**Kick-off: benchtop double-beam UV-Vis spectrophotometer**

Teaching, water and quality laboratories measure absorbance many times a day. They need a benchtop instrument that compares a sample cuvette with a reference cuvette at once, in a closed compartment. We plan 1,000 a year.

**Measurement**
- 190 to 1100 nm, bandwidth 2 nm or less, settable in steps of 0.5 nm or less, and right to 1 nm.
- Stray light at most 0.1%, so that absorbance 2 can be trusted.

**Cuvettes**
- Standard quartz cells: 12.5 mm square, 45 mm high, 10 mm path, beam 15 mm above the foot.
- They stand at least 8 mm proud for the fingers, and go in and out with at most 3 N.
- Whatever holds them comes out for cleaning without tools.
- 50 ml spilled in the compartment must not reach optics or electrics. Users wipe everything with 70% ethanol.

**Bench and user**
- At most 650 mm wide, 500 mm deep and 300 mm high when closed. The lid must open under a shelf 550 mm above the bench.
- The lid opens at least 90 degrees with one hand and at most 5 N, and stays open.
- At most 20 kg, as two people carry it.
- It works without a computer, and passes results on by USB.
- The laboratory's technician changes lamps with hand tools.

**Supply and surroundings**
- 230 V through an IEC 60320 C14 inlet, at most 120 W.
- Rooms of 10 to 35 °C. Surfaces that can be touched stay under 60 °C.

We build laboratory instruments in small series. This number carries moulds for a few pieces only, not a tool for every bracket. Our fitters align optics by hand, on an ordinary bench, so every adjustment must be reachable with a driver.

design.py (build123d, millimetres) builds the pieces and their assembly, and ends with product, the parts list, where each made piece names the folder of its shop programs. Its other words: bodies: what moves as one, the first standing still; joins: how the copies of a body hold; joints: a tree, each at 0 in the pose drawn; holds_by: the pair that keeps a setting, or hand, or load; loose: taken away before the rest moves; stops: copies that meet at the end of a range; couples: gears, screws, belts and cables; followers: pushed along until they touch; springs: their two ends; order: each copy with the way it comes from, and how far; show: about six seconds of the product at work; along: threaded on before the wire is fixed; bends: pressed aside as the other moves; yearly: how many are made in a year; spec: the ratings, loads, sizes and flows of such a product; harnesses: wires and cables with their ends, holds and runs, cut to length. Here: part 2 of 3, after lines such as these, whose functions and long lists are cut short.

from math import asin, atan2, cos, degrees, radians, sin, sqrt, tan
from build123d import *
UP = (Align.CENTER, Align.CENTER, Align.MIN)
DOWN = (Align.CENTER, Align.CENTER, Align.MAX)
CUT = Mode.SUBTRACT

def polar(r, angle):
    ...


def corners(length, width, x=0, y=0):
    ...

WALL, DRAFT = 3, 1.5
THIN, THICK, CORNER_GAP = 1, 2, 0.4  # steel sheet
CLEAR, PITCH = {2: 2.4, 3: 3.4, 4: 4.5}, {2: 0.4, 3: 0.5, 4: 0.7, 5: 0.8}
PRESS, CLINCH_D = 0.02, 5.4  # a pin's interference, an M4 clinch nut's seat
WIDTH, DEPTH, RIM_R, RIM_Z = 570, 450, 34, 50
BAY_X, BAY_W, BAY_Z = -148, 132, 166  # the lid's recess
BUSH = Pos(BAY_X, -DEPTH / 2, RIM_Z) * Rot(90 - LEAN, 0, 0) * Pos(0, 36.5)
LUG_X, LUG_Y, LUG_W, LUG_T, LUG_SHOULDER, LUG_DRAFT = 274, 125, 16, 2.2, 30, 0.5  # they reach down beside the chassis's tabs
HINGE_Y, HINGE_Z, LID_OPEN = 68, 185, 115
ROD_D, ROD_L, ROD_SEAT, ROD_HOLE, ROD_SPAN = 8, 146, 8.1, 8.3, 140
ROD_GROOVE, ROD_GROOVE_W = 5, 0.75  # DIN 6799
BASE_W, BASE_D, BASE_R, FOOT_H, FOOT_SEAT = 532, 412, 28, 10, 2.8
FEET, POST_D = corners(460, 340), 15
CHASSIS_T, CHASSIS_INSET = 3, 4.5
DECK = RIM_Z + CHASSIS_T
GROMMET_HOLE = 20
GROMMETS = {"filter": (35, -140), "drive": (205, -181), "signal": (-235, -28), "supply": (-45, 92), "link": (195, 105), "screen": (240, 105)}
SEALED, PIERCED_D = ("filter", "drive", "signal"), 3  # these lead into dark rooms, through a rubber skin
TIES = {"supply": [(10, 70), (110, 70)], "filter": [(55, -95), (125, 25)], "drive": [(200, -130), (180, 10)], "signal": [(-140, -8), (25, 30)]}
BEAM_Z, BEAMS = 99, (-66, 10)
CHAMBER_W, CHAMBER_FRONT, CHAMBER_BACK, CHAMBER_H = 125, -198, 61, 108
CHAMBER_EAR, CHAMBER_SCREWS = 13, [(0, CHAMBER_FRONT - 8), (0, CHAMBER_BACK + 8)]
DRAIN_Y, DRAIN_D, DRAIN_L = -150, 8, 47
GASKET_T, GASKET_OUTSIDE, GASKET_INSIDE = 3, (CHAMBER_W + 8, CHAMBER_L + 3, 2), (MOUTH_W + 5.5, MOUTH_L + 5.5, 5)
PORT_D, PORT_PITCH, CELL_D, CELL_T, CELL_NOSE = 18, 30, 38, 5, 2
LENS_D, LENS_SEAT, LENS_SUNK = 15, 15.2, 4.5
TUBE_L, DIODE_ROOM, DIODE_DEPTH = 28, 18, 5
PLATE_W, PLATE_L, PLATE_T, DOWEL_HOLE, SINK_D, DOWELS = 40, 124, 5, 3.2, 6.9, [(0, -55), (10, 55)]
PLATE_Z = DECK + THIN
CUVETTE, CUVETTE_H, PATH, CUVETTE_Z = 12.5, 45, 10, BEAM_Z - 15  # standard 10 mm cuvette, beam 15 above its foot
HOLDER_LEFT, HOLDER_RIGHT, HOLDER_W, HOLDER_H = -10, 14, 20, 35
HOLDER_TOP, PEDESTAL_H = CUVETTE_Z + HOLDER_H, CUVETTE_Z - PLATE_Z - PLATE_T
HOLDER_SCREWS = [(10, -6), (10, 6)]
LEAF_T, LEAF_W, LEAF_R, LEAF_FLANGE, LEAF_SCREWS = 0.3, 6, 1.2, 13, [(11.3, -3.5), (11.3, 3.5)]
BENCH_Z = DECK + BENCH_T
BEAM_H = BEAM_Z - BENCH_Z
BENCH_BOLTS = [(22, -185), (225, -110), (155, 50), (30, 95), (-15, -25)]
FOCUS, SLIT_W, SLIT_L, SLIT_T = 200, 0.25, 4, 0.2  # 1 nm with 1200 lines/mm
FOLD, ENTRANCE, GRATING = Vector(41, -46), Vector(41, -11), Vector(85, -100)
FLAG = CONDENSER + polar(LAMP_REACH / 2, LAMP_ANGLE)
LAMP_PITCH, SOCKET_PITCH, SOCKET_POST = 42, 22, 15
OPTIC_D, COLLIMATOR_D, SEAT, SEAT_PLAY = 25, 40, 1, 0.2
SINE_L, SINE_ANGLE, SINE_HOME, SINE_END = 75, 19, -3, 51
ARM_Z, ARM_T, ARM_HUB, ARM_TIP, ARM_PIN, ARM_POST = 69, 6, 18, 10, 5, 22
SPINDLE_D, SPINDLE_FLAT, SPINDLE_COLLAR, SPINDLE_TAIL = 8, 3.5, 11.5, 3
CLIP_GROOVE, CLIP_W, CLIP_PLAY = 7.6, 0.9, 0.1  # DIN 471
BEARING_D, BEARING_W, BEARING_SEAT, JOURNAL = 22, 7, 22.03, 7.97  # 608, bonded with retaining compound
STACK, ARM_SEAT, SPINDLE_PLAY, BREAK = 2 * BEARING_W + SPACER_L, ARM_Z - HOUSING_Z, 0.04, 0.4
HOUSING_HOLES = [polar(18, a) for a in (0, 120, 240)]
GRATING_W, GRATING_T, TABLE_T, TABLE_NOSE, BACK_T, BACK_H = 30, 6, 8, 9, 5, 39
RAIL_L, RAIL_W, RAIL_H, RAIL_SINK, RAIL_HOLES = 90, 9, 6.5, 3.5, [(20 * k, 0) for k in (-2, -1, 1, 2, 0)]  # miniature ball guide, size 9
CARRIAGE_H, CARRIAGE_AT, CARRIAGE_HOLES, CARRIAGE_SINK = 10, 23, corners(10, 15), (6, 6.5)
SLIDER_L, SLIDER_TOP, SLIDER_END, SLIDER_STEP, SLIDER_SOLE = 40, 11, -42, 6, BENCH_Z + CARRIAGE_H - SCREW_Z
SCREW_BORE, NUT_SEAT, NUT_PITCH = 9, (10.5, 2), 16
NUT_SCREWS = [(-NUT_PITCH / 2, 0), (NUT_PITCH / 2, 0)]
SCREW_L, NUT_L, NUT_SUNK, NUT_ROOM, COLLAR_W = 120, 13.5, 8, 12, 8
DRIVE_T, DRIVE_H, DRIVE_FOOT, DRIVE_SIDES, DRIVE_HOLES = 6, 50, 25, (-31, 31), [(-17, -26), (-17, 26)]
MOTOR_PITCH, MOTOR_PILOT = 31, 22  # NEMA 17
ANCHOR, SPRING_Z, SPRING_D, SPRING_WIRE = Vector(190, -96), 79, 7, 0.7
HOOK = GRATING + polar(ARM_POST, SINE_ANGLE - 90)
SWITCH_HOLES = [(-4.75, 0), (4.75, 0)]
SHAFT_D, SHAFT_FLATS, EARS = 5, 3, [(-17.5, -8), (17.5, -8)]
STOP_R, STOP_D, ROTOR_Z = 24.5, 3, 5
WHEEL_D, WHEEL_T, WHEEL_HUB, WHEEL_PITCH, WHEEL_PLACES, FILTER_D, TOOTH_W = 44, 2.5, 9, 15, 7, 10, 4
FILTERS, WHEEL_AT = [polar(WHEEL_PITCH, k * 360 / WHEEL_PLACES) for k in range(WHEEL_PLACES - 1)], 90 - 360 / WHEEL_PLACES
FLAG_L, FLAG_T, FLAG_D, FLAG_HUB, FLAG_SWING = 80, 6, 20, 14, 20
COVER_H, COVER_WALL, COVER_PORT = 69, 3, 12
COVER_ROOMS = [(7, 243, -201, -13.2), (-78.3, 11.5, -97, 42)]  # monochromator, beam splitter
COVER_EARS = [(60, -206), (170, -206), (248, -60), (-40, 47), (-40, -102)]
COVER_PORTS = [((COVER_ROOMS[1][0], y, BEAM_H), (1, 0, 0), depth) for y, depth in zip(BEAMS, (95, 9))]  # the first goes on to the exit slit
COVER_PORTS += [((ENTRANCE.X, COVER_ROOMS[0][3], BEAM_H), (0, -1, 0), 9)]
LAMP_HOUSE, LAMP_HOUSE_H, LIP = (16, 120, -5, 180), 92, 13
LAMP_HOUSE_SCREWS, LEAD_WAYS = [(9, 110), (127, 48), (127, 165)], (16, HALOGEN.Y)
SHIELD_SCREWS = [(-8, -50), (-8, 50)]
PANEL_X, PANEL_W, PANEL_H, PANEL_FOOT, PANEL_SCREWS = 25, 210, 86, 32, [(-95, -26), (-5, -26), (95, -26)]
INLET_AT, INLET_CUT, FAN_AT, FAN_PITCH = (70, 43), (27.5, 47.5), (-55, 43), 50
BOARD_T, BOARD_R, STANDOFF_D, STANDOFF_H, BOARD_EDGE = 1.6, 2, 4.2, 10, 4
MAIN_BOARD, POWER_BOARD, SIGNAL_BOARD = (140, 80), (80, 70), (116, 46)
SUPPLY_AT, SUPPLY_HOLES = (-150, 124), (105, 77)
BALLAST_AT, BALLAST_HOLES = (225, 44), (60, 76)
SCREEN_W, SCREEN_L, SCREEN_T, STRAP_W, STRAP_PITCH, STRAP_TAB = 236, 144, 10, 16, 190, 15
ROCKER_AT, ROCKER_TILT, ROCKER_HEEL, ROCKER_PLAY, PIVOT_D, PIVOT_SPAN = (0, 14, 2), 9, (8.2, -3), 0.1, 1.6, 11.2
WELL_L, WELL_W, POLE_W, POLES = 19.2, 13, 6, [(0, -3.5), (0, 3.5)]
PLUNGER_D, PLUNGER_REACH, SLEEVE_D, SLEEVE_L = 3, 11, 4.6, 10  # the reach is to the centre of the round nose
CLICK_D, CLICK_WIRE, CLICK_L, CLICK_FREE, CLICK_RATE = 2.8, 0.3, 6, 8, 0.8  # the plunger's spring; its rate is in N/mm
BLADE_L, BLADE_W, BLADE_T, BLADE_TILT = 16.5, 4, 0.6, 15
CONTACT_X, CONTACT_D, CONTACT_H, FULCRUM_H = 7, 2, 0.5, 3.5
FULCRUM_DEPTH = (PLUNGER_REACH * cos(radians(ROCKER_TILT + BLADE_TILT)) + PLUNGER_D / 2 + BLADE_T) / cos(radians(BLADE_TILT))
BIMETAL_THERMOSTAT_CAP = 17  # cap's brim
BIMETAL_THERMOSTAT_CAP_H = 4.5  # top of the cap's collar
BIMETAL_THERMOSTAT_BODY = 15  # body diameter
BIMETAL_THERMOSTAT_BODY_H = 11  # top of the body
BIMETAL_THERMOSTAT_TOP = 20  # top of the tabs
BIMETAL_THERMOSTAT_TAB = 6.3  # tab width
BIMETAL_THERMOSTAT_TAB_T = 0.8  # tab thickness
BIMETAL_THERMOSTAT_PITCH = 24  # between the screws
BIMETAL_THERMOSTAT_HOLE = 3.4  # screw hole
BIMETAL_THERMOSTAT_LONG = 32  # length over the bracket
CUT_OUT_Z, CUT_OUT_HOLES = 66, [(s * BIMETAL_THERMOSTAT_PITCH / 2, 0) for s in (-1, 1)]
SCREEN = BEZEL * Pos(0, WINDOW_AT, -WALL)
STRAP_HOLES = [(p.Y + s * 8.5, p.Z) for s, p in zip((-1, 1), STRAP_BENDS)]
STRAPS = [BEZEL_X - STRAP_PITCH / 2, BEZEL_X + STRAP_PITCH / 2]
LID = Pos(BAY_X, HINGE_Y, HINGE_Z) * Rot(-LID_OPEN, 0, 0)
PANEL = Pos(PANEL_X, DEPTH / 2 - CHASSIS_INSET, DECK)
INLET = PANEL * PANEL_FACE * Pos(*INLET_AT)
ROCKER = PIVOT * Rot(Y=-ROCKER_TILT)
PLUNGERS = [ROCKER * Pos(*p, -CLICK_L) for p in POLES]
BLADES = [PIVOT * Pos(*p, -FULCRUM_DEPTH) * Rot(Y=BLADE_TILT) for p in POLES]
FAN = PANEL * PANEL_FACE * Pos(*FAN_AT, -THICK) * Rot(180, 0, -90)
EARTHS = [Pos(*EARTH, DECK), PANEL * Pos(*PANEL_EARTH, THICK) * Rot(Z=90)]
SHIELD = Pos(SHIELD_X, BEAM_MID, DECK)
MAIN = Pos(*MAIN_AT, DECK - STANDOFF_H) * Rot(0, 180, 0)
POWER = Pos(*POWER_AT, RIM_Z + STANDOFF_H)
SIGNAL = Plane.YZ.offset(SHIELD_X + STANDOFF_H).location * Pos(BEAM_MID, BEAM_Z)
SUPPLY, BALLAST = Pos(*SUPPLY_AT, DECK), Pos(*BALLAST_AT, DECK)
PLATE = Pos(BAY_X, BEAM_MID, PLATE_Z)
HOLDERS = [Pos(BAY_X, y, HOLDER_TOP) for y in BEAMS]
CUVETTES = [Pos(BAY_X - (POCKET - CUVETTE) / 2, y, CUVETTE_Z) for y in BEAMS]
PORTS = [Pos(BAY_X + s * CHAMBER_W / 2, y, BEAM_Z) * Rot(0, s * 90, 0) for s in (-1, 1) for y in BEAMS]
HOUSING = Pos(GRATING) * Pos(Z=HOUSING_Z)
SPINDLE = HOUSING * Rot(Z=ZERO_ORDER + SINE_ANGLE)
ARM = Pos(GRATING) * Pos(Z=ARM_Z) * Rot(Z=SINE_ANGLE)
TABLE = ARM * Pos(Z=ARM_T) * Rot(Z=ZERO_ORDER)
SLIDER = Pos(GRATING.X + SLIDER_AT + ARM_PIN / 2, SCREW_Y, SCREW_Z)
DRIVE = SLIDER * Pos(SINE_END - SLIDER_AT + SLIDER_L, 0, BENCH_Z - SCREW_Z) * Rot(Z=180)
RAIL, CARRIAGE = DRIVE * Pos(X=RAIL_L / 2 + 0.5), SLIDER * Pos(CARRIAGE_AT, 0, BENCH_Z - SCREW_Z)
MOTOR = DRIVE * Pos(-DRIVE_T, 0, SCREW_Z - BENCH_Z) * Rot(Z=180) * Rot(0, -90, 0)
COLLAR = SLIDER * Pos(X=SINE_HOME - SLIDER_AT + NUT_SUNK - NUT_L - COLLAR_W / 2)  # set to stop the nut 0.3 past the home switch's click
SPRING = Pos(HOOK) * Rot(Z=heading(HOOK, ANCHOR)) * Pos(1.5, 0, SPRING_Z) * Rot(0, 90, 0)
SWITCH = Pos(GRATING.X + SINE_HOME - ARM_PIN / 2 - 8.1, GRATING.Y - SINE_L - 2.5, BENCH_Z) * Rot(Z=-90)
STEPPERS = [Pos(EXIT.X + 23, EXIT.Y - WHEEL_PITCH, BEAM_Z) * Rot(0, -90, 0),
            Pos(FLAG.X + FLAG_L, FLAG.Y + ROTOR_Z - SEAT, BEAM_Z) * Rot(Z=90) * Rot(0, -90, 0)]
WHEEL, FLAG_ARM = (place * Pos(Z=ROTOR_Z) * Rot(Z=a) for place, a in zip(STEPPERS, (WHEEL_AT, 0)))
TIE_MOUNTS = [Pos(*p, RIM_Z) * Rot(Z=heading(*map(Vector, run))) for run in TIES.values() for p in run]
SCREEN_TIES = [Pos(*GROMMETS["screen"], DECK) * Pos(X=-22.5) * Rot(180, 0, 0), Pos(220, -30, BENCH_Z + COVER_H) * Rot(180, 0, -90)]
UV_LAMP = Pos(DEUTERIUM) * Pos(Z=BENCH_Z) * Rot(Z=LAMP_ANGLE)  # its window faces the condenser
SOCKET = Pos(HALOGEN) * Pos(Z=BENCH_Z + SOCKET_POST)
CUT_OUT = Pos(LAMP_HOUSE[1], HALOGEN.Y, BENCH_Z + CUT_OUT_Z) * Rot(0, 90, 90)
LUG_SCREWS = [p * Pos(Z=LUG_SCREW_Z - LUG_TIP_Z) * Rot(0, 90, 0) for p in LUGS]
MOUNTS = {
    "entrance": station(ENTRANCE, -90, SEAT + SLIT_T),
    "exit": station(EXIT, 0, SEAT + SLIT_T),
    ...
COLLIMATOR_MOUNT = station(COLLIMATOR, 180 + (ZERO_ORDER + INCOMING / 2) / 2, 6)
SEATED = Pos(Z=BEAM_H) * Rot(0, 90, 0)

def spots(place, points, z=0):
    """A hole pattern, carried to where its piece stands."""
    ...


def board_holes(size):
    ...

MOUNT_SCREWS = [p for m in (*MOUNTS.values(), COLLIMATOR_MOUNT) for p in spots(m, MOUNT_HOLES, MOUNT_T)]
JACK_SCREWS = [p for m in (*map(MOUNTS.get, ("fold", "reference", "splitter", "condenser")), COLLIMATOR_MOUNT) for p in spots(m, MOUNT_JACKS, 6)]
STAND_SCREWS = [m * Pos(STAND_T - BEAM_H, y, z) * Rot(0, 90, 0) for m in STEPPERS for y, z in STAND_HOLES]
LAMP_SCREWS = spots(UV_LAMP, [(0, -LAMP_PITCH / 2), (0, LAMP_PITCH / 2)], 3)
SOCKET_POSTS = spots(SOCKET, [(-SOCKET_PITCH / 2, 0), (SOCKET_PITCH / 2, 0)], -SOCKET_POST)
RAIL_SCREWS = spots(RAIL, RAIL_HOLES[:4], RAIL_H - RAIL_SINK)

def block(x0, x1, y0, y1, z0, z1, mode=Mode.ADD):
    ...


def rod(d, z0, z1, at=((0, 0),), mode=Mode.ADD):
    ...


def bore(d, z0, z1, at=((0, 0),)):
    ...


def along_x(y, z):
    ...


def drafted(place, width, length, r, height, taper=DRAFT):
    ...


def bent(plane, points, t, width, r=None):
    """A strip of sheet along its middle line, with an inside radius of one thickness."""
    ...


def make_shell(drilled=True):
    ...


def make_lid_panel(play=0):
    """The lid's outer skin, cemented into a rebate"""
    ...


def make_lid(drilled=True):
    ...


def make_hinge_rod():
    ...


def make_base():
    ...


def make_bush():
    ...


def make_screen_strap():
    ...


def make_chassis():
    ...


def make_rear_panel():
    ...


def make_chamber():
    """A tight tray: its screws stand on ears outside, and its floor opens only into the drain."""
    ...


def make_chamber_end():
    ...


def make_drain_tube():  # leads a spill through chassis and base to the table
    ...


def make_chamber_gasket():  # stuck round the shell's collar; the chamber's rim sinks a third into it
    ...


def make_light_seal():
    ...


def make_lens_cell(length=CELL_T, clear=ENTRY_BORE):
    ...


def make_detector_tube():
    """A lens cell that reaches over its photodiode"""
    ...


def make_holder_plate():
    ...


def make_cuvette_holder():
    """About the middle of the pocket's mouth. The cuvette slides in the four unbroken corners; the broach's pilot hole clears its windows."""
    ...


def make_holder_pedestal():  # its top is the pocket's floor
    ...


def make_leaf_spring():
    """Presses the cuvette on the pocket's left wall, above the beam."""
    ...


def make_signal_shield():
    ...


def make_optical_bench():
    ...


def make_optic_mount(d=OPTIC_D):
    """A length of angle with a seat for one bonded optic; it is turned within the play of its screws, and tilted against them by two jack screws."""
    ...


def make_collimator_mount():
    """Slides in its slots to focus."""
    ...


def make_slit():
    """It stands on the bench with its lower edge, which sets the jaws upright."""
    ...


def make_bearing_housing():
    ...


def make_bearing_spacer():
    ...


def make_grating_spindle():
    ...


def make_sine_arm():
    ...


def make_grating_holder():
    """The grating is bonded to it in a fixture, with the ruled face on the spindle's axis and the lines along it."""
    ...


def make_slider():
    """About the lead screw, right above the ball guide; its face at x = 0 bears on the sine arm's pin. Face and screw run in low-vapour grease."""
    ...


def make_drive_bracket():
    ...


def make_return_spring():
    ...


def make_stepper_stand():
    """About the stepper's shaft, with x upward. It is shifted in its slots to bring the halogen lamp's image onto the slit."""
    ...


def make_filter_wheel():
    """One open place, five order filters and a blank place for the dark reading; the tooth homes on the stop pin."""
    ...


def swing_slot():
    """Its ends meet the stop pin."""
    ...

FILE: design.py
def make_mirror_arm():
    """Reaches through the lamp house's wall, and swings the switching mirror in its own plane."""
    with BuildPart() as arm:
        with BuildSketch() as outline:
            with BuildLine():
                a, b = polar(STOP_R + 5, 166), polar(STOP_R + 5, 194 + FLAG_SWING)
                h, p = FLAG_HUB / 2, FLAG_D / 2 + 2
                Polyline(b, (h, -h), (h, FLAG_L - 2 * p), (p, FLAG_L - p / 2), (p, FLAG_L + p), (-p, FLAG_L + p), (-p, FLAG_L - p / 2), (-h, FLAG_L - 2 * p), (-h, a.Y), a)
                RadiusArc(a, b, -STOP_R - 5)
            make_face()
            fillet(outline.vertices(), 4)
            add(swing_slot(), mode=CUT)
            Circle(SHAFT_D / 2, mode=CUT)
        extrude(amount=FLAG_T)
        bore(FLAG_D + SEAT_PLAY, 0, SEAT, [(0, FLAG_L)])
        bore(3, 0, FLAG_HUB, [along_x(0, FLAG_T / 2)])
    return arm.part


def cover_rooms(inset):
    return [drafted(Pos((x0 + x1) / 2, (y0 + y1) / 2), x1 - x0 - 2 * inset, y1 - y0 - 2 * inset, 5 - inset, COVER_H - inset, 1) for x0, x1, y0, y1 in COVER_ROOMS]


def make_optics_cover(drilled=True):
    with BuildPart() as cover:
        add(cover_rooms(0))
        add([drafted(Pos(*p), 13, 13, 2, WALL) for p in COVER_EARS])
        add(cover_rooms(COVER_WALL), mode=CUT)
        bore(4, 0, WALL, COVER_EARS)
        if drilled:
            for at, along, depth in COVER_PORTS:
                bore(COVER_PORT, 0, depth, [Plane(at, z_dir=along).location])
    return cover.part


def make_lamp_house():
    x0, x1, y0, y1 = LAMP_HOUSE
    t, top = THIN / 2, LAMP_HOUSE_H - THIN / 2
    with BuildPart() as house:
        add(bent(Plane.XZ.offset(-(y0 + y1) / 2), [(x0 - LIP, t), (x0 + t, t), (x0 + t, top), (x1 - t, top), (x1 - t, t), (x1 + LIP, t)], THIN, y1 - y0 - 6))
        add(bent(Plane.YZ.offset((x0 + x1) / 2), [(y0 + t, t), (y0 + t, top), (y1 - t, top), (y1 - t, t)], THIN, x1 - x0 - 6))
        for y in (y0, y1 - THIN):
            block(x0, x1, y, y + THIN, t, LAMP_HOUSE_H - 3)
        for x in (x0, x1 - THIN):
            block(x, x + THIN, y0 + THIN + CORNER_GAP, y1 - THIN - CORNER_GAP, 3, LAMP_HOUSE_H - 3)
        block(x0 - LIP, x0 + THIN, y0 + THIN, 56, 0, 3, CUT)  # clears the optics cover
        block(ENTRANCE.X - 16, ENTRANCE.X + 16, y0, y0 + THIN, 0, BEAM_H + 8, CUT)
        for y in LEAD_WAYS:
            block(x1 - THIN, x1 + LIP, y - 8, y + 8, 0, 16, CUT)
        block(x1 - THIN, x1 + LIP, FLAG.Y - SEAT - FLAG_T - 3, FLAG.Y - SEAT + 3, 0, BEAM_H + 20, CUT)  # for the mirror's arm
        with BuildSketch(Plane.XZ.offset(-y1)):  # vents in the fan's mouth
            with Locations((FAN.position.X, 35)), GridLocations(8, 0, 7, 1):
                SlotOverall(50, 5, rotation=90)
        extrude(amount=THIN, mode=CUT)
        bore(2.2, -THIN, 0, spots(Pos(Z=-BENCH_Z) * CUT_OUT, CUT_OUT_HOLES))
        bore(4, 0, THIN, LAMP_HOUSE_SCREWS)
    return house.part


def board(size):
    with BuildPart() as bare:
        with BuildSketch():
            RectangleRounded(*size, BOARD_R)
        extrude(amount=BOARD_T)
        bore(3.2, 0, BOARD_T, board_holes(size))
    return bare.part


def make_main_board():
    return board(MAIN_BOARD)


def make_power_board():
    return board(POWER_BOARD)


def make_signal_board():
    return board(SIGNAL_BOARD)


# ---------------------------------------------------------------- bought parts

def make_screw(d, length):
    """ISO 7045 and tapping screws: pan head with a cross recess."""
    head, high = {2: (4, 1.6), 2.9: (5.5, 2.4), 3: (5.6, 2.4), 4: (8, 3.1)}[d]
    with BuildPart() as screw:
        rod(head, 0, high)
        fillet(screw.edges().group_by(Axis.Z)[-1], high / 2)
        rod(d, -length, 0)
        with Locations(Pos(Z=high), Pos(Z=high) * Rot(Z=90)):
            Box(d * 0.9, d / 5, high, mode=CUT)
    return screw.part


def make_socket_screw(d, length, key, cap=False, countersunk=False):
    """ISO 4026, ISO 4762 or ISO 10642."""
    with BuildPart() as screw:
        rod(d, -length, 0)
        if cap:
            rod(1.75 * d, 0, d)
        if countersunk:
            Cone(d / 2, 1.12 * d, 0.62 * d, align=DOWN)
        with BuildSketch(Plane.XY.offset(d if cap else 0)):
            RegularPolygon(key / 2, 6, major_radius=False)
        extrude(amount=-d / 2, mode=CUT)
    return screw.part


def make_ring(outside, inside, height):
    with BuildPart() as ring:
        rod(outside, 0, height)
        bore(inside, 0, height)
    return ring.part


def make_pin(d, length, neck=False):
    """ISO 2338, or DIN 1469 with a neck for a spring's hook."""
    with BuildPart() as pin:
        rod(d, 0, length)
        chamfer(pin.edges().filter_by(GeomType.CIRCLE), d / 10)
        if neck:
            add(Pos(Z=length - 2.4) * make_ring(d, d / 2, 0.8), mode=CUT)
    return pin.part


def make_hexagon(flats, height, thread, stud=0):
    """A nut, or a standoff with a stud."""
    with BuildPart() as hexagon:
        with BuildSketch():
            RegularPolygon(flats / 2, 6, major_radius=False)
        extrude(amount=height)
        bore(thread, height - 6, height)
        if stud:
            rod(thread, -stud, 0)
    return hexagon.part


def make_e_clip():
    with BuildPart() as clip:
        add(make_ring(11, ROD_GROOVE, 0.7))
        block(0, 6, -2.1, 2.1, 0, 0.7, CUT)
    return clip.part


def make_circlip():
    with BuildPart() as clip:
        rod(10, 0, 0.8, [(0, 0.3)])
        block(-3.3, 3.3, -6.9, -2.3, 0, 0.8)
        block(-0.9, 0.9, -6.9, 0, 0, 0.8, CUT)
        bore(CLIP_GROOVE, 0, 0.8)
        bore(1.2, 0, 0.8, [(-2.1, -5.4), (2.1, -5.4)])
    return clip.part


def make_clinch_nut():
    with BuildPart() as nut:
        rod(7.9, 0, 2)
        rod(CLINCH_D, -0.9, 0)
        Hole(2)
    return nut.part


def make_stop_collar():
    with BuildPart() as collar:
        rod(16, -COLLAR_W / 2, COLLAR_W / 2, [along_x(0, 0)])
        bore(8.04, -COLLAR_W / 2, COLLAR_W / 2, [along_x(0, 0)])
        bore(4, 0, 8)
    return collar.part


def make_thumb_nut():
    with BuildPart() as nut:
        rod(8, 0, 5.2)
        rod(16, 5.2, 9.2)
        Hole(2)
    return nut.part


def rail_bar(play):
    with BuildPart() as bar:
        Box(RAIL_L, RAIL_W + 2 * play, RAIL_H + play, align=UP)
        with Locations((0, 0, 0.63 * RAIL_H)), GridLocations(0, RAIL_W + 2 * play, 1, 2):  # ball tracks
            Box(RAIL_L, 1.6, 1.6 - 2 * play, mode=CUT)
    return bar.part


def make_guide_rail():
    with BuildPart() as rail:
        add(rail_bar(0))
        with Locations(*spots(Pos(), RAIL_HOLES, RAIL_H)):
            CounterBoreHole(1.75, 3, RAIL_SINK)
    return rail.part


def make_guide_carriage():
    with BuildPart() as carriage:
        with Locations((0, 0, 2)):
            Box(18.9, 20, CARRIAGE_H - 2, align=UP)
            Box(28.9, 19.4, CARRIAGE_H - 2.4, align=UP)
        add(rail_bar(0.15), mode=CUT)
        bore(3, CARRIAGE_H - 3, CARRIAGE_H, CARRIAGE_HOLES)
    return carriage.part


def make_bimetal_thermostat_body():
    with BuildPart() as body:
        with Locations((0, 0, 0.6)):
            Cylinder(BIMETAL_THERMOSTAT_BODY / 2 - 0.5, BIMETAL_THERMOSTAT_BODY_H - 0.6, align=(Align.CENTER, Align.CENTER, Align.MIN))
        with Locations((0, 0, BIMETAL_THERMOSTAT_CAP_H)):
            Cylinder(BIMETAL_THERMOSTAT_BODY / 2, BIMETAL_THERMOSTAT_BODY_H - BIMETAL_THERMOSTAT_CAP_H, align=(Align.CENTER, Align.CENTER, Align.MIN))
        fillet(body.edges().group_by(Axis.Z)[-1], 0.4)
        with Locations((0, 0, BIMETAL_THERMOSTAT_BODY_H)):
            Box(1.6, BIMETAL_THERMOSTAT_BODY - 2, 3, align=(Align.CENTER, Align.CENTER, Align.CENTER))  # the rib between the tabs
    return body.part


def make_bimetal_thermostat_cap():
    with BuildPart() as cap:
        Cylinder(BIMETAL_THERMOSTAT_CAP / 2, 1.5, align=(Align.CENTER, Align.CENTER, Align.MIN))
        fillet(cap.edges().group_by(Axis.Z)[0], 0.5)
        Cylinder(BIMETAL_THERMOSTAT_BODY / 2 - 0.1, BIMETAL_THERMOSTAT_CAP_H, align=(Align.CENTER, Align.CENTER, Align.MIN))  # the collar, crimped on the body
        with Locations((0, 0, 0.6)):
            Cylinder(BIMETAL_THERMOSTAT_BODY / 2 - 0.5, BIMETAL_THERMOSTAT_CAP_H, align=(Align.CENTER, Align.CENTER, Align.MIN), mode=Mode.SUBTRACT)
    return cap.part


def make_bimetal_thermostat_bracket():
    a, b, c = BIMETAL_THERMOSTAT_CAP / 2 + 0.1, BIMETAL_THERMOSTAT_CAP / 2 + 0.3, BIMETAL_THERMOSTAT_LONG / 2
    with BuildPart() as bracket:
        with BuildSketch(Plane.XZ):  # seen from the side: the ring lies on the brim, the ears step down to the surface
            with BuildLine():
                Polyline((-c, 0.1), (-b, 0.1), (-a, 1.5), (a, 1.5), (b, 0.1), (c, 0.1), (c, 0.7), (b + 0.45, 0.7), (a + 0.45, 2.1), (-a - 0.45, 2.1), (-b - 0.45, 0.7), (-c, 0.7), close=True)
            make_face()
        extrude(amount=15, both=True)
        with BuildSketch():
            with BuildSketch(mode=Mode.PRIVATE) as rounds:
                Circle(BIMETAL_THERMOSTAT_CAP / 2 + 1.6)
                with Locations((-BIMETAL_THERMOSTAT_PITCH / 2, 0), (BIMETAL_THERMOSTAT_PITCH / 2, 0)):
                    Circle((BIMETAL_THERMOSTAT_LONG - BIMETAL_THERMOSTAT_PITCH) / 2)
            make_hull(rounds.sketch.edges())
            Circle(BIMETAL_THERMOSTAT_BODY / 2 + 0.1, mode=Mode.SUBTRACT)
            with Locations((-BIMETAL_THERMOSTAT_PITCH / 2, 0), (BIMETAL_THERMOSTAT_PITCH / 2, 0)):
                Circle(BIMETAL_THERMOSTAT_HOLE / 2, mode=Mode.SUBTRACT)
        extrude(amount=5, mode=Mode.INTERSECT)
    return bracket.part


def make_bimetal_thermostat_tabs():
    with BuildPart() as tabs:
        for s in (-1, 1):
            with Locations((s * 3.9, 0, BIMETAL_THERMOSTAT_BODY_H + BIMETAL_THERMOSTAT_TAB_T / 2)):
                Box(5, BIMETAL_THERMOSTAT_TAB, BIMETAL_THERMOSTAT_TAB_T)
            with Locations((s * 3.4, 0, BIMETAL_THERMOSTAT_BODY_H)):
                Cylinder(1.5, 1.5, align=(Align.CENTER, Align.CENTER, Align.MIN))  # rivet
            with Locations((s * (6.4 - BIMETAL_THERMOSTAT_TAB_T / 2), 0, BIMETAL_THERMOSTAT_BODY_H)):
                Box(BIMETAL_THERMOSTAT_TAB_T, BIMETAL_THERMOSTAT_TAB, BIMETAL_THERMOSTAT_TOP - BIMETAL_THERMOSTAT_BODY_H, align=(Align.CENTER, Align.CENTER, Align.MIN))
            with Locations(Location((s * 6, 0, BIMETAL_THERMOSTAT_TOP - 4), (0, 90, 0))):
                Cylinder(0.9, 3, mode=Mode.SUBTRACT)  # the receptacle snaps in this hole
        chamfer(tabs.edges().group_by(Axis.Z)[-1].filter_by(Axis.X), 1)
    return tabs.part


def make_foot():
    with BuildPart() as foot:
        Cone(8.5, 10, FOOT_H, align=DOWN)
        fillet(foot.edges().group_by(Axis.Z)[0], 1.1)
        bore(4.3, -FOOT_H, 0)
        bore(9, -FOOT_H, -FOOT_SEAT)
        add(make_foot_washer(), mode=CUT)
    return foot.part


def make_foot_washer():
    with BuildPart() as washer:
        rod(10.6, -FOOT_SEAT, 1 - FOOT_SEAT)
        Hole(2.15)
    return washer.part


def make_grommet():
    with BuildPart() as grommet:
        rod(GROMMET_HOLE + 3, CHASSIS_T, CHASSIS_T + 1.5)
        rod(GROMMET_HOLE - 0.2, 0, CHASSIS_T)
        Cone(GROMMET_HOLE / 2 - 0.6, GROMMET_HOLE / 2 + 0.5, 3, align=DOWN)
        Hole(GROMMET_HOLE / 2 - 1.2)
        with Locations(*[Pos(Z=CHASSIS_T) * Rot(Z=a) for a in (30, 90, 150)]):
            Box(2 * GROMMET_HOLE, 1, 6, align=DOWN, mode=CUT)
    return grommet.part


def make_blind_grommet():
    with BuildPart() as grommet:
        rod(GROMMET_HOLE, 0, CHASSIS_T)
        for z in (-2, CHASSIS_T):
            rod(GROMMET_HOLE + 5, z, z + 2)
        bore(GROMMET_HOLE - 5, -2, CHASSIS_T + 1)
        Hole(PIERCED_D / 2)
    return grommet.part


def make_tie_mount():
    with BuildPart() as mount:
        Box(19, 19, 1.2, align=DOWN)
        Box(8, 8, 4, align=DOWN)
        block(-2, 2, -4, 4, -2.9, -1.2, CUT)
    return mount.part


def make_optic(d, middle, radius=0):
    """A round mirror, plate or lens on its flat back; a negative radius is hollow."""
    with BuildPart() as optic:
        with BuildSketch(Plane.XZ):
            with BuildLine():
                rim = middle - (radius * (1 - sqrt(1 - (d / 2 / radius) ** 2)) if radius else 0)
                Polyline((0, middle), (0, 0), (d / 2, 0), (d / 2, rim))
                TangentArc((0, middle), (d / 2, rim), tangent=(1, 0)) if radius else Line((0, middle), (d / 2, rim))
            make_face()
        revolve(axis=Axis.Z)
    return optic.part


def make_grating():
    with BuildPart() as grating:
        Box(GRATING_T, GRATING_W, GRATING_W, align=(Align.MAX, Align.CENTER, Align.CENTER))
    return grating.part


def make_cuvette():
    with BuildPart() as cuvette:
        Box(CUVETTE, CUVETTE, CUVETTE_H, align=UP)
        with Locations((0, 0, (CUVETTE - PATH) / 2)):
            Box(PATH, PATH, CUVETTE_H, align=UP, mode=CUT)
    return cuvette.part


def make_cuvette_cap():
    with BuildPart() as cap:
        add(drafted(Pos(), CUVETTE, CUVETTE, 1, 2, 0))
        Box(PATH - 0.2, PATH - 0.2, 3, align=DOWN)
    return cap.part


def make_drive_motor():
    with BuildPart() as motor:
        Box(42.3, 42.3, 34, align=DOWN)
        chamfer(motor.edges().filter_by(Axis.Z), 4.5)
        rod(MOTOR_PILOT, 0, 2)
        bore(8.2, -7, 2)
        bore(3, -4.5, 0, corners(MOTOR_PITCH, MOTOR_PITCH))
        block(-8, 8, -22, -15, -31, -26, CUT)  # socket
    return motor.part


def make_lead_screw():
    with BuildPart() as screw:
        rod(8, -6.8, SCREW_L)
        chamfer(screw.edges().group_by(Axis.Z)[-1], 0.8)
    return screw.part


def make_lead_nut():
    with BuildPart() as nut:
        rod(10.2, -1.5, NUT_L)
        rod(22, 0, 3.5)
        bore(3.5, 0, 3.5, [polar(NUT_PITCH / 2, a) for a in range(0, 360, 90)])
        Hole(4.05)
    return nut.part


def make_stepper():
    with BuildPart() as motor:
        rod(28, -19, 0, [(0, -8)])
        with BuildSketch():
            with Locations((0, -8)):
                SlotOverall(42, 7)
        extrude(amount=-0.8)
        block(-7.3, 7.3, -25, -8, -18, -1.5)
        rod(9, 0, 1.5)
        bore(4.2, -1, 0, EARS)
        bore(SHAFT_D + 0.1, -6, 2)
    return motor.part


def make_stepper_shaft():
    with BuildPart() as shaft:
        rod(SHAFT_D, 4, 10)
        Box(SHAFT_D, SHAFT_FLATS, 30, mode=Mode.INTERSECT)
        rod(SHAFT_D, -5.5, 4)
    return shaft.part


def make_home_switch():
    with BuildPart() as case:
        block(-9.9, 9.9, -2.9, 7.3, 0, 6.4)
        bore(2.35, 0, 6.4, SWITCH_HOLES)
        bore(2.1, 5, 8, [Pos(-2.5, 0, 3.2) * Rot(-90, 0, 0)])
        for x in (-8, 0.8, 8):
            block(x - 0.25, x + 0.25, -9.3, -2.9, 1.6, 4.8)
    return case.part


def make_deuterium_lamp():
    with BuildPart() as base:
        with BuildSketch():
            SlotOverall(LAMP_PITCH + 10, 32, rotation=90)
        extrude(amount=3)
        rod(32, 0, 16)
        bore(CLEAR[3], 0, 3, [(0, -LAMP_PITCH / 2), (0, LAMP_PITCH / 2)])
        rod(29, 16, 70)
        fillet(base.edges().group_by(Axis.Z)[-1], 12)
        rod(12, -16, 0, [along_x(0, BEAM_H)])  # window
    return base.part


def make_halogen_lamp():
    with BuildPart() as lamp:
        rod(9, 0, 22)
        fillet(lamp.edges().group_by(Axis.Z)[-1], 4)
        rod(0.7, -7, 0, [(-2, 0), (2, 0)])  # G4
    return lamp.part


def make_lamp_socket():
    with BuildPart() as socket:
        with BuildSketch():
            SlotOverall(SOCKET_PITCH + 7, 8)
        extrude(amount=3)
        rod(15, 0, 10)
        bore(0.7, 2, 10, [(-2, 0), (2, 0)])  # G4
        bore(CLEAR[3], 0, 3, [(-SOCKET_PITCH / 2, 0), (SOCKET_PITCH / 2, 0)])
    return socket.part


def make_touch_screen():
    with BuildPart() as screen:
        Box(SCREEN_W, SCREEN_L, SCREEN_T, align=DOWN)
        Box(120, 80, SCREEN_T + 9, align=DOWN)  # its controller
        block(55, 60, 14.8, 25.2, -SCREEN_T - 8.4, -SCREEN_T - 3.6, CUT)
    return screen.part


def make_mains_supply():
    with BuildPart() as supply:
        block(-64.5, 47.5, -48.5, 48.5, 0, 30)
        block(47.5, 64.5, -48.5, 48.5, 0, 4)
        block(47.5, 62.5, -46, 22, 0, 17)
        for k in range(8):
            block(47.5, 62.5, 9.5 * k - 46, 9.5 * k - 44.5, 0, 25)
        bore(5, 29, 30, [(x, y) for x in range(-52, 40, 11) for y in range(-33, 34, 11)])
        bore(3, 0, 3, corners(*SUPPLY_HOLES))
    return supply.part


def make_lamp_ballast():
    with BuildPart() as ballast:
        Box(BALLAST_HOLES[0] + 10, BALLAST_HOLES[1] + 8, 2, align=UP)
        Box(BALLAST_HOLES[0] + 10, BALLAST_HOLES[1] - 10, 32, align=UP)
        bore(3.6, 0, 2, corners(*BALLAST_HOLES))
        block(-6.2, 6.2, 15.5, 24.5, 24.5, 32, CUT)  # sockets
        block(-35, -27.5, -8.2, 8.2, 13.5, 22.5, CUT)
    return ballast.part


def rocker_studs(play):
    with BuildPart() as studs:
        rod(PIVOT_D + play, PIVOT_SPAN / 2 - play, WELL_W / 2, [Rot(X=90), Rot(X=-90)])
    return studs.part


def rocker_well():
    """Each pole has a room, with a fulcrum between its fixed contact and a rest. The rocker's heels stop on the wall between the rooms."""
    with BuildPart() as room:
        block(-WELL_L / 2, WELL_L / 2, -POLE_W / 2, POLE_W / 2, -FULCRUM_H, FULCRUM_DEPTH)
        with BuildSketch(Plane.XZ):
            Polygon((-1, -FULCRUM_H), (1, -FULCRUM_H), (0, 0), align=None)
        extrude(amount=POLE_W / 2, both=True, mode=CUT)
        with PolarLocations(0, 2):  # ears in the blade's notches
            block(-0.4, 0.4, BLADE_W / 2 - 0.4, POLE_W / 2, -FULCRUM_H, BLADE_T, CUT)
        bore(CONTACT_D, -FULCRUM_H, -CONTACT_H, [Rot(Y=s * BLADE_TILT) * Pos(X=s * CONTACT_X) for s in (-1, 1)])
    with BuildPart() as well:
        block(-WELL_L / 2, WELL_L / 2, -WELL_W / 2, WELL_W / 2, Vector(ROCKER_HEEL).rotate(Axis.Z, -ROCKER_TILT).Y, 1)
        with Locations(*spots(Pos(), POLES, -FULCRUM_DEPTH)):
            add(room.part)
        add(rocker_studs(0), mode=CUT)
    return well.part


def make_mains_inlet():
    """IEC 60320 C14 with a T2 A fuse in its drawer and a two-pole switch, linked inside."""
    with BuildPart() as inlet:
        add(drafted(Pos(), 31, 51.5, 2, 3, 0))
        add(drafted(Pos(), INLET_CUT[0] - 0.4, INLET_CUT[1] - 0.4, 2.3, -24, 0))
        with BuildSketch(Plane.XY.offset(3)):
            Polygon((-12.3, -21.8), (12.3, -21.8), (12.3, -10.2), (7.3, -5.2), (-7.3, -5.2), (-12.3, -10.2), align=None)
        extrude(amount=-16.5, mode=CUT)
        for x, y in ((-7, -15.5), (0, -11.5), (7, -15.5)):
            block(x - 1, x + 1, y - 2, y + 2, -14, 1.5)
            block(x - 0.4, x + 0.4, y - 2.4, y + 2.4, -32, -24)
        block(-12, 12, -3.7, 4.3, 3, 4)
        add(Pos(ROCKER_AT) * rocker_well(), mode=CUT)
        with BuildSketch(Plane.XZ):
            Polygon((13.2, -THICK - 0.1), (13.2, -9), (14.4, -THICK - 0.1), align=None)
            mirror(about=Plane.YZ)
        extrude(amount=4, both=True)
    return inlet.part


def make_earth_tag():
    with BuildPart() as tag:
        rod(8, 0, 0.8)
        block(-8, 0, -2, 2, 0, 0.8)
        block(-14, -7, -2.5, 2.5, 0, 4.4)
        bore(4.3, 0, 0.8)
    return tag.part


def make_rocker():
    x, z = ROCKER_HEEL
    with BuildPart() as rocker:
        with BuildSketch(Plane.XZ):
            Polygon((-8.8, 3.2), (-x, z), (x, z), (8.8, 3.2), (0, 1.8), align=None)
        extrude(amount=6.3, both=True)
        rod(SLEEVE_D, -SLEEVE_L, z, POLES)
        bore(PLUNGER_D + ROCKER_PLAY, -SLEEVE_L, 0, POLES)
        add(rocker_studs(ROCKER_PLAY), mode=CUT)
    return rocker.part


def make_rocker_plunger():
    """From its spring's seat down. Its greased nose rides over the fulcrum and tips the blade."""
    with BuildPart() as plunger:
        rod(PLUNGER_D, CLICK_L - PLUNGER_REACH, 0)
        with Locations((0, 0, CLICK_L - PLUNGER_REACH)):
            Sphere(PLUNGER_D / 2)
    return plunger.part


def make_contact_blade():
    """A see-saw, about its fulcrum."""
    with BuildPart() as blade:
        Box(BLADE_L, BLADE_W, BLADE_T, align=UP)
        with GridLocations(0, BLADE_W, 1, 2):
            Box(1.2, 1, BLADE_T, align=UP, mode=CUT)
        rod(CONTACT_D, -CONTACT_H, 0, [(-CONTACT_X, 0), (CONTACT_X, 0)])
    return blade.part


def make_fan_frame():
    with BuildPart() as frame:
        add(drafted(Pos(), 60, 60, 4, 15, 0))
        bore(57, 0, 15)
        rod(29, 0, 2.4)
        with PolarLocations(21.5, 3, start_angle=-90):
            Box(16, 3.8, 2.4, align=UP)
        bore(4.3, 0, 15, corners(FAN_PITCH, FAN_PITCH))
    return frame.part


def make_fan_rotor():
    with BuildPart() as rotor:
        rod(29, 2.8, 14.5)
        with Locations((0, 0, 8.6)), PolarLocations(19.5, 7):
            Box(14.5, 14, 1, rotation=(40, 0, 0))
    return rotor.part


if __name__ == "__main__":
    m2x5, m2x10, m3x5, m3x8, m3x10 = (make_screw(*s) for s in ((2, 5), (2, 10), (3, 5), (3, 8), (3, 10)))
    m3x12, m4x25, tapping = (make_screw(*s) for s in ((3, 12), (4, 25), (2.9, 9.5)))
    set_screw, sunk_screw, dowel = make_socket_screw(3, 6, 1.5), make_socket_screw(3, 35, 2, countersunk=True), make_pin(3, 12)
    standoff, foot, grommet, mount = make_ring(STANDOFF_D, 3, STANDOFF_H), make_foot(), make_grommet(), make_optic_mount()
    end, cell, holder, leaf, strap = make_chamber_end(), make_lens_cell(), make_cuvette_holder(), make_leaf_spring(), make_screen_strap()
    stand, stepper, shaft = make_stepper_stand(), make_stepper(), make_stepper_shaft()
    board_places = [p for at, size in ((MAIN, MAIN_BOARD), (POWER, POWER_BOARD), (SIGNAL, SIGNAL_BOARD)) for p in spots(at, board_holes(size))]
    bearings = [HOUSING * Pos(Z=z) for z in (-STACK, -BEARING_W)]
    slits, nut = [MOUNTS[m] * SEATED * Pos(Z=SEAT) for m in ("entrance", "exit")], SLIDER * Pos(X=NUT_SUNK) * Rot(0, -90, 0)
    hinge, ears = Pos(X=BAY_X) * along_x(HINGE_Y, HINGE_Z), [p * Rot(180, 0, 0) for m in STEPPERS for p in spots(m, EARS, -0.8)]
    on_bench, under = Pos(Z=BENCH_Z), Pos(Z=RIM_Z) * Rot(180, 0, 0)
    assembly = Compound(children=[
        Pos(Z=RIM_Z) * make_chassis(),  # Chassis-1
        *[p * make_clinch_nut() for p in spots(Pos(), FEET, DECK)],  # Clinch nut
        make_base(),  # Base-1
        *[Pos(*p, FOOT_H) * foot for p in FEET],  # Foot
        *[Pos(*p, FOOT_H) * make_foot_washer() for p in FEET],  # Foot washer
        *[Pos(*p, FOOT_H - FOOT_SEAT) * Rot(180, 0, 0) * make_socket_screw(4, 50, 3, cap=True) for p in FEET],  # Foot screw
        *[Pos(*p, RIM_Z) * grommet for name, p in GROMMETS.items() if name not in SEALED],  # Grommet
        *[Pos(*GROMMETS[name], RIM_Z) * make_blind_grommet() for name in SEALED],  # Blind grommet
        *[p * make_tie_mount() for p in TIE_MOUNTS + SCREEN_TIES],  # Tie mount
        make_shell(),  # Shell-1
        *[p * Pos(Z=LUG_T + 0.08) * make_screw(4, 8) for p in LUG_SCREWS],  # Shell screw
        BUSH * make_bush(),  # Bush-1
        LID * make_lid(),  # Lid-1
        LID * make_lid_panel(),  # Lid panel-1
        hinge * make_hinge_rod(),  # Hinge rod-1
        *[hinge * Rot(a, 0, 180) * Pos(Z=ROD_SPAN / 2) * make_e_clip() for a in (0, 180)],  # Hinge clip

        SCREEN * make_touch_screen(),  # Touch screen-1
        *[Pos(X=x) * strap for x in STRAPS],  # Screen strap
        *[Pos(x, y, z - THICK / 2) * Rot(180, 0, 0) * tapping for x in STRAPS for y, z in STRAP_HOLES],  # Strap screw
        Pos(BAY_X, 0, DECK) * make_chamber(),  # Chamber-1
        *[Pos(BAY_X, y, DECK) * Rot(Z=a) * end for y, a in ((CHAMBER_FRONT, 0), (CHAMBER_BACK, 180))],  # Chamber end
        Pos(BAY_X, DRAIN_Y, PLATE_Z) * make_drain_tube(),  # Drain tube-1
        Pos(BAY_X, 0, BAY_Z - WALL - GASKET_T) * make_chamber_gasket(),  # Chamber gasket-1
        *[p * make_ring(6, 3.2, 0.4) for p in spots(Pos(X=BAY_X), CHAMBER_SCREWS, PLATE_Z)],  # Chamber washer
        *[p * make_screw(3, 4) for p in spots(Pos(X=BAY_X), CHAMBER_SCREWS, PLATE_Z + 0.4)],  # Chamber screw
        *[p * cell for p in PORTS[2:]],  # Lens cell
        *[p * make_detector_tube() for p in PORTS[:2]],  # Detector tube
        *[p * Pos(Z=LENS_SUNK - CELL_NOSE) * Rot(180, 0, 0) * make_optic(LENS_D, 3, 22.9) for p in PORTS[2:]],  # Port lens
        *[p * Pos(Z=LENS_SUNK - CELL_NOSE) * Rot(180, 0, 0) * make_optic(LENS_D, 4.3, 11.5) for p in PORTS[:2]],  # Detector lens
        *[p * Pos(Z=z) * make_light_seal() for places, z in ((slits, SLIT_T), (PORTS[2:], CELL_T), (PORTS[:2], TUBE_L)) for p in places],  # Light seal
        *[p * Pos(0, s * PORT_PITCH / 2, -THIN) * Rot(180, 0, 0) * m2x5 for p in PORTS for s in (-1, 1)],  # Port screw
        *[p * make_pin(3, 10) for p in spots(PLATE, DOWELS, -THIN)],  # Plate dowel
        PLATE * Pos(Z=-THIN) * make_pin(4, 12),  # Plate stud-1
        PLATE * make_holder_plate(),  # Holder plate-1
        PLATE * Pos(Z=PLATE_T) * make_thumb_nut(),  # Thumb nut-1
        *[p * Pos(Z=-HOLDER_H) * make_holder_pedestal() for p in HOLDERS],  # Holder pedestal
        *[p * holder for p in HOLDERS],  # Cuvette holder
        *[p * Rot(180, 0, 0) * sunk_screw for h in HOLDERS for p in spots(h, HOLDER_SCREWS, 0.1 + PLATE_Z - HOLDER_TOP)],  # Holder screw
        *[p * leaf for p in HOLDERS],  # Leaf spring
        *[p * m2x5 for h in HOLDERS for p in spots(h, LEAF_SCREWS, LEAF_T)],  # Leaf screw
        *[p * make_cuvette() for p in CUVETTES],  # Cuvette
        *[p * Pos(Z=CUVETTE_H) * make_cuvette_cap() for p in CUVETTES],  # Cuvette cap
        SHIELD * make_signal_shield(),  # Signal shield-1
        *[p * m3x5 for p in spots(SHIELD, SHIELD_SCREWS, THIN)],  # Shield screw
        Pos(Z=DECK) * make_optical_bench(),  # Optical bench-1
        *[p * m3x12 for p in spots(on_bench, BENCH_BOLTS)],  # Bench screw
        *[p * mount for p in MOUNTS.values()],  # Optic mount
        COLLIMATOR_MOUNT * make_collimator_mount(),  # Collimator mount-1
        *[p * m3x10 for p in MOUNT_SCREWS],  # Mount screw
        *[p * set_screw for p in JACK_SCREWS],  # Jack screw
        *[p * make_slit() for p in slits],  # Slit
        *[MOUNTS[m] * SEATED * make_optic(OPTIC_D, 3) for m in ("fold", "reference")],  # Folding mirror
        MOUNTS["splitter"] * SEATED * make_optic(OPTIC_D, 2),  # Beam splitter-1
        MOUNTS["condenser"] * SEATED * make_optic(OPTIC_D, 5, -120),  # Condenser mirror-1
        COLLIMATOR_MOUNT * SEATED * make_optic(COLLIMATOR_D, 6, -2 * FOCUS),  # Collimating mirror-1
        HOUSING * make_bearing_housing(),  # Bearing housing-1
        *[p * m3x10 for p in spots(HOUSING, HOUSING_HOLES)],  # Housing screw
        *[p * make_ring(BEARING_D, 13, BEARING_W) for p in bearings],  # Bearing outer ring
        *[p * make_ring(12.5, SPINDLE_D, BEARING_W) for p in bearings],  # Bearing inner ring
        bearings[0] * Pos(Z=BEARING_W) * make_bearing_spacer(),  # Bearing spacer-1
        SPINDLE * make_grating_spindle(),  # Grating spindle-1
        bearings[0] * Pos(Z=-CLIP_PLAY - CLIP_W) * make_circlip(),  # Spindle clip-1
        ARM * make_sine_arm(),  # Sine arm-1
        ARM * Pos(0, -SINE_L, -7) * make_pin(ARM_PIN, 24),  # Sine pin-1
        TABLE * make_grating_holder(),  # Grating holder-1
        TABLE * Pos(Z=BEAM_Z - ARM_Z - ARM_T) * make_grating(),  # Grating-1
        *[TABLE * along_x(0, z) * Pos(Z=SPINDLE_FLAT + 6) * set_screw for z in (-ARM_T / 2, TABLE_T / 2)],  # Set screw
        FLAG_ARM * along_x(0, FLAG_T / 2) * Pos(Z=SHAFT_FLATS / 2 + 6) * set_screw,  # Set screw-3
        Pos(HOOK) * Pos(Z=SPRING_Z - 10) * make_pin(3, 12, True),  # Arm post-1
        Pos(ANCHOR) * Pos(Z=SPRING_Z - 23) * make_pin(3, 25, True),  # Anchor post-1
        SPRING * make_return_spring(),  # Return spring-1
        DRIVE * make_drive_bracket(),  # Drive bracket-1
        *[p * m3x10 for p in spots(DRIVE, DRIVE_HOLES, DRIVE_T)],  # Bracket screw
        MOTOR * make_drive_motor(),  # Wavelength motor-1
        MOTOR * make_lead_screw(),  # Lead screw-1
        *[p * m3x10 for p in spots(MOTOR, corners(MOTOR_PITCH, MOTOR_PITCH), DRIVE_T)],  # Motor screw
        RAIL * make_guide_rail(),  # Guide rail-1
        CARRIAGE * make_guide_carriage(),  # Guide carriage-1
        *[p * make_socket_screw(3, 8, 2.5, cap=True) for p in RAIL_SCREWS],  # Rail screw
        *[p * make_socket_screw(3, 25, 2.5, cap=True) for p in spots(SLIDER * Pos(X=CARRIAGE_AT), CARRIAGE_HOLES, SLIDER_TOP - CARRIAGE_SINK[1])],  # Carriage screw
        SLIDER * make_slider(),  # Slider-1
        nut * make_lead_nut(),  # Lead nut-1
        *[p * m3x10 for p in spots(nut, NUT_SCREWS, 3.5)],  # Nut screw
        COLLAR * make_stop_collar(),  # Stop collar-1
        COLLAR * Pos(Z=9) * make_socket_screw(4, 5, 2),  # Collar screw-1
        SWITCH * make_home_switch(),  # Home switch-1
        SWITCH * Pos(-2.5, 6.1, 3.2) * Rot(-90, 0, 0) * make_pin(2, 2.8),  # Switch plunger-1
        *[p * m2x10 for p in spots(SWITCH, SWITCH_HOLES, 6.4)],  # Switch screw
        *[p * stand for p in STEPPERS],  # Stepper stand
        *[p * m3x8 for p in STAND_SCREWS],  # Stand screw
        *[p * stepper for p in STEPPERS],  # Geared stepper
        *[p * Rot(Z=a) * shaft for p, a in zip(STEPPERS, (WHEEL_AT, 90))],  # Stepper shaft
        *[p * make_ring(7, 3.2, 0.5) for p in ears],  # Stepper washer
        *[p * Pos(Z=0.5) * m3x5 for p in ears],  # Stepper screw
        *[p * Pos(X=-STOP_R) * dowel for p in STEPPERS],  # Stop pin
        WHEEL * make_filter_wheel(),  # Filter wheel-1
        *[p * make_optic(FILTER_D, 2) for p in spots(WHEEL, FILTERS[1:], WHEEL_T - SEAT)],  # Order filter
        FLAG_ARM * make_mirror_arm(),  # Mirror arm-1
        FLAG_ARM * Pos(0, FLAG_L, SEAT) * Rot(180, 0, 0) * make_optic(FLAG_D, 2),  # Switching mirror-1
        UV_LAMP * make_deuterium_lamp(),  # Deuterium lamp-1
        *[p * make_hexagon(5.5, SOCKET_POST, 3, 6) for p in SOCKET_POSTS],  # Socket post
        SOCKET * make_lamp_socket(),  # Lamp socket-1
        SOCKET * Pos(Z=10) * make_halogen_lamp(),  # Halogen lamp-1
        *[p * m3x8 for p in LAMP_SCREWS + [q * Pos(Z=SOCKET_POST + 3) for q in SOCKET_POSTS]],  # Lamp screw
        on_bench * make_optics_cover(),  # Optics cover-1
        on_bench * make_lamp_house(),  # Lamp house-1
        *[p * make_ring(6, 3.2, 0.4) for p in spots(on_bench, LAMP_HOUSE_SCREWS, THIN)],  # House washer
        *[p * m3x8 for p in spots(on_bench, COVER_EARS, WALL) + spots(on_bench, LAMP_HOUSE_SCREWS, THIN + 0.4)],  # Cover screw
        CUT_OUT * make_bimetal_thermostat_body(),  # Thermal cut-out-1
        CUT_OUT * make_bimetal_thermostat_cap(),  # Cut-out cap-1
        CUT_OUT * make_bimetal_thermostat_bracket(),  # Cut-out bracket-1
        CUT_OUT * make_bimetal_thermostat_tabs(),  # Cut-out tabs-1
        *[p * make_screw(2.9, 6.5) for p in spots(CUT_OUT, CUT_OUT_HOLES, 0.7)],  # Cut-out screw
        *[p * Pos(Z=-STANDOFF_H) * standoff for p in board_places],  # Standoff
        MAIN * make_main_board(),  # Main board-1
        POWER * make_power_board(),  # Power board-1
        SIGNAL * make_signal_board(),  # Signal board-1
        *[p * Pos(Z=BOARD_T) * m3x5 for p in board_places],  # Board screw
        SUPPLY * make_mains_supply(),  # Mains supply-1
        *[Pos(*p) * under * m3x5 for p in corners(*SUPPLY_HOLES, *SUPPLY_AT)],  # Supply screw
        BALLAST * make_lamp_ballast(),  # Lamp ballast-1
        *[p * m3x5 for p in spots(BALLAST, corners(*BALLAST_HOLES), 2)],  # Ballast screw
        PANEL * make_rear_panel(),  # Rear panel-1
        *[p * m3x5 for p in spots(PANEL, PANEL_SCREWS, THICK)],  # Panel screw
        INLET * make_mains_inlet(),  # Mains inlet-1
        ROCKER * make_rocker(),  # Rocker-1
        *[p * make_ring(CLICK_D, CLICK_D - 2 * CLICK_WIRE, CLICK_L) for p in PLUNGERS],  # Rocker spring
        *[p * make_rocker_plunger() for p in PLUNGERS],  # Rocker plunger
        *[p * make_contact_blade() for p in BLADES],  # Contact blade
        FAN * make_fan_frame(),  # Fan frame-1
        FAN * make_fan_rotor(),  # Fan rotor-1
        *[p * Rot(180, 0, 0) * m4x25 for p in spots(FAN, corners(FAN_PITCH, FAN_PITCH), -THICK)],  # Fan screw
        *[p * make_hexagon(7, 5, 4) for p in spots(FAN, corners(FAN_PITCH, FAN_PITCH), 15)],  # Fan nut
        *[p * Pos(Z=-t) * make_pin(4, 12) for p, t in zip(EARTHS, (CHASSIS_T, THICK))],  # Earth stud
        *[p * make_earth_tag() for p in EARTHS],  # Earth tag
        *[p * Pos(Z=0.8) * make_ring(8, 4.3, 0.5) for p in EARTHS],  # Toothed washer
        *[p * Pos(Z=1.3) * make_hexagon(7, 3.2, 4) for p in EARTHS],  # Earth nut
    ])


# ---------------------------------------------------------------- product

def made(name, material, finish, **more):
    return {name: {"folder": name.lower().replace(" ", "_"), "material": material, "finish": finish, **more}}


def bought(what, *names, **more):
    return {name: {"bought": what, **more} for name in names}


def thread(d, pitch, z0, z1, male=False, at=((0, 0),)):
    return [{"male": male, "d": d, "pitch": pitch, "from": [x, y, z0], "to": [x, y, z1]} for x, y in at]


def copies(name, last, first=1):
    return [f"{name}-{k}" for k in range(first, last + 1)]


def point(place, x=0, y=0, z=0):
    return [round(v, 3) for v in (place * Pos(x, y, z)).position]


def way(place, x=0, y=0, z=0):
    return [round(v, 6) for v in (place * Pos(x, y, z)).position - place.position]


ABOVE, BELOW, LEFT, RIGHT, FRONT, BACK = [0, 0, 1], [0, 0, -1], [-1, 0, 0], [1, 0, 0], [0, -1, 0], [0, 1, 0]


def put(names, side=ABOVE, travel=30):
    return {"put": [names] if isinstance(names, str) else names, "from": side, "travel": travel}


def group(name, first, *steps):
    return {"group": name, "steps": [{"put": [first]}, *steps]}


def plug(board, ref, **more):
    return {"board": f"{board} board-1", "ref": ref, **more}


def terminal(on, by, place, at, out, row=(1, 0, 0), **more):
    return {"on": on, "by": by, "at": point(place, *at), "out": way(place, *out), "row": way(place, *row), **more}


def down(grommet, x=0):
    return [point(Pos(*GROMMETS[grommet]), x, z=z) for z in (DECK + 9, RIM_Z - 6)]


def skin(name):
    """A blind grommet's pierced skin closes round the wires."""
    return {"s": {"by": f"Blind grommet-{SEALED.index(name) + 1}", "at": [*GROMMETS[name], DECK + 1.5], "along": BELOW}}


def ties(name):
    first = 2 * list(TIES).index(name)
    return {f"t{k + 1}": {"tie": f"Tie mount-{first + k + 1}", "at": point(p, z=-6.8), "along": way(p, x=1)} for k, p in enumerate(TIE_MOUNTS[first:first + 2])}


def dab(y):
    """Silicone holds a lead on the bench, clear of the lamp house's edge."""
    return {"g": {"by": "glue", "on": "Optical bench-1", "at": [LAMP_HOUSE[1], y, BENCH_Z + 2], "along": RIGHT}}


def wires(nets, colours, size, amps, a="a", b="b", pins=range(1, 7)):
    return [[net, f"{a}.{k}", f"{b}.{pin}", f"{size} {colour}", amps] for k, (net, colour, pin) in enumerate(zip(nets.split(), colours.split(), pins), 1)]


def harness(name, cores, *runs, holds={}, after="Panel screw-1", **ends):
    return {"name": name, "after": after, "ends": ends, "holds": holds, "runs": list(runs), "wires": cores}


ALU, PROFILE, STEEL, ABS = "aluminium 6061-T6", "aluminium 6063-T6", "steel DC01", "ABS V0"
BLUE, BLACK, ANODISED = "#7fb0d2 plastic", "black paint", "black anodised"
MIRROR, SILICA = dict(material="glass", finish="chrome"), dict(material="quartz glass", finish="clear")
SCREW_MOTOR = "NEMA 17 stepper motor, 1.3 A, 0.28 Nm, with a Tr8 x 2 lead screw and brass nut"
GEARED = "geared unipolar stepper motor 28 mm, 12 V 1.5 W, 1:64, with leads"  # its stock leads and plug are cut to length and given a PH plug
BALL_GUIDE = "profile rail and carriage miniature 9, standard, lightly preloaded, 90 long, 1.86 kN"
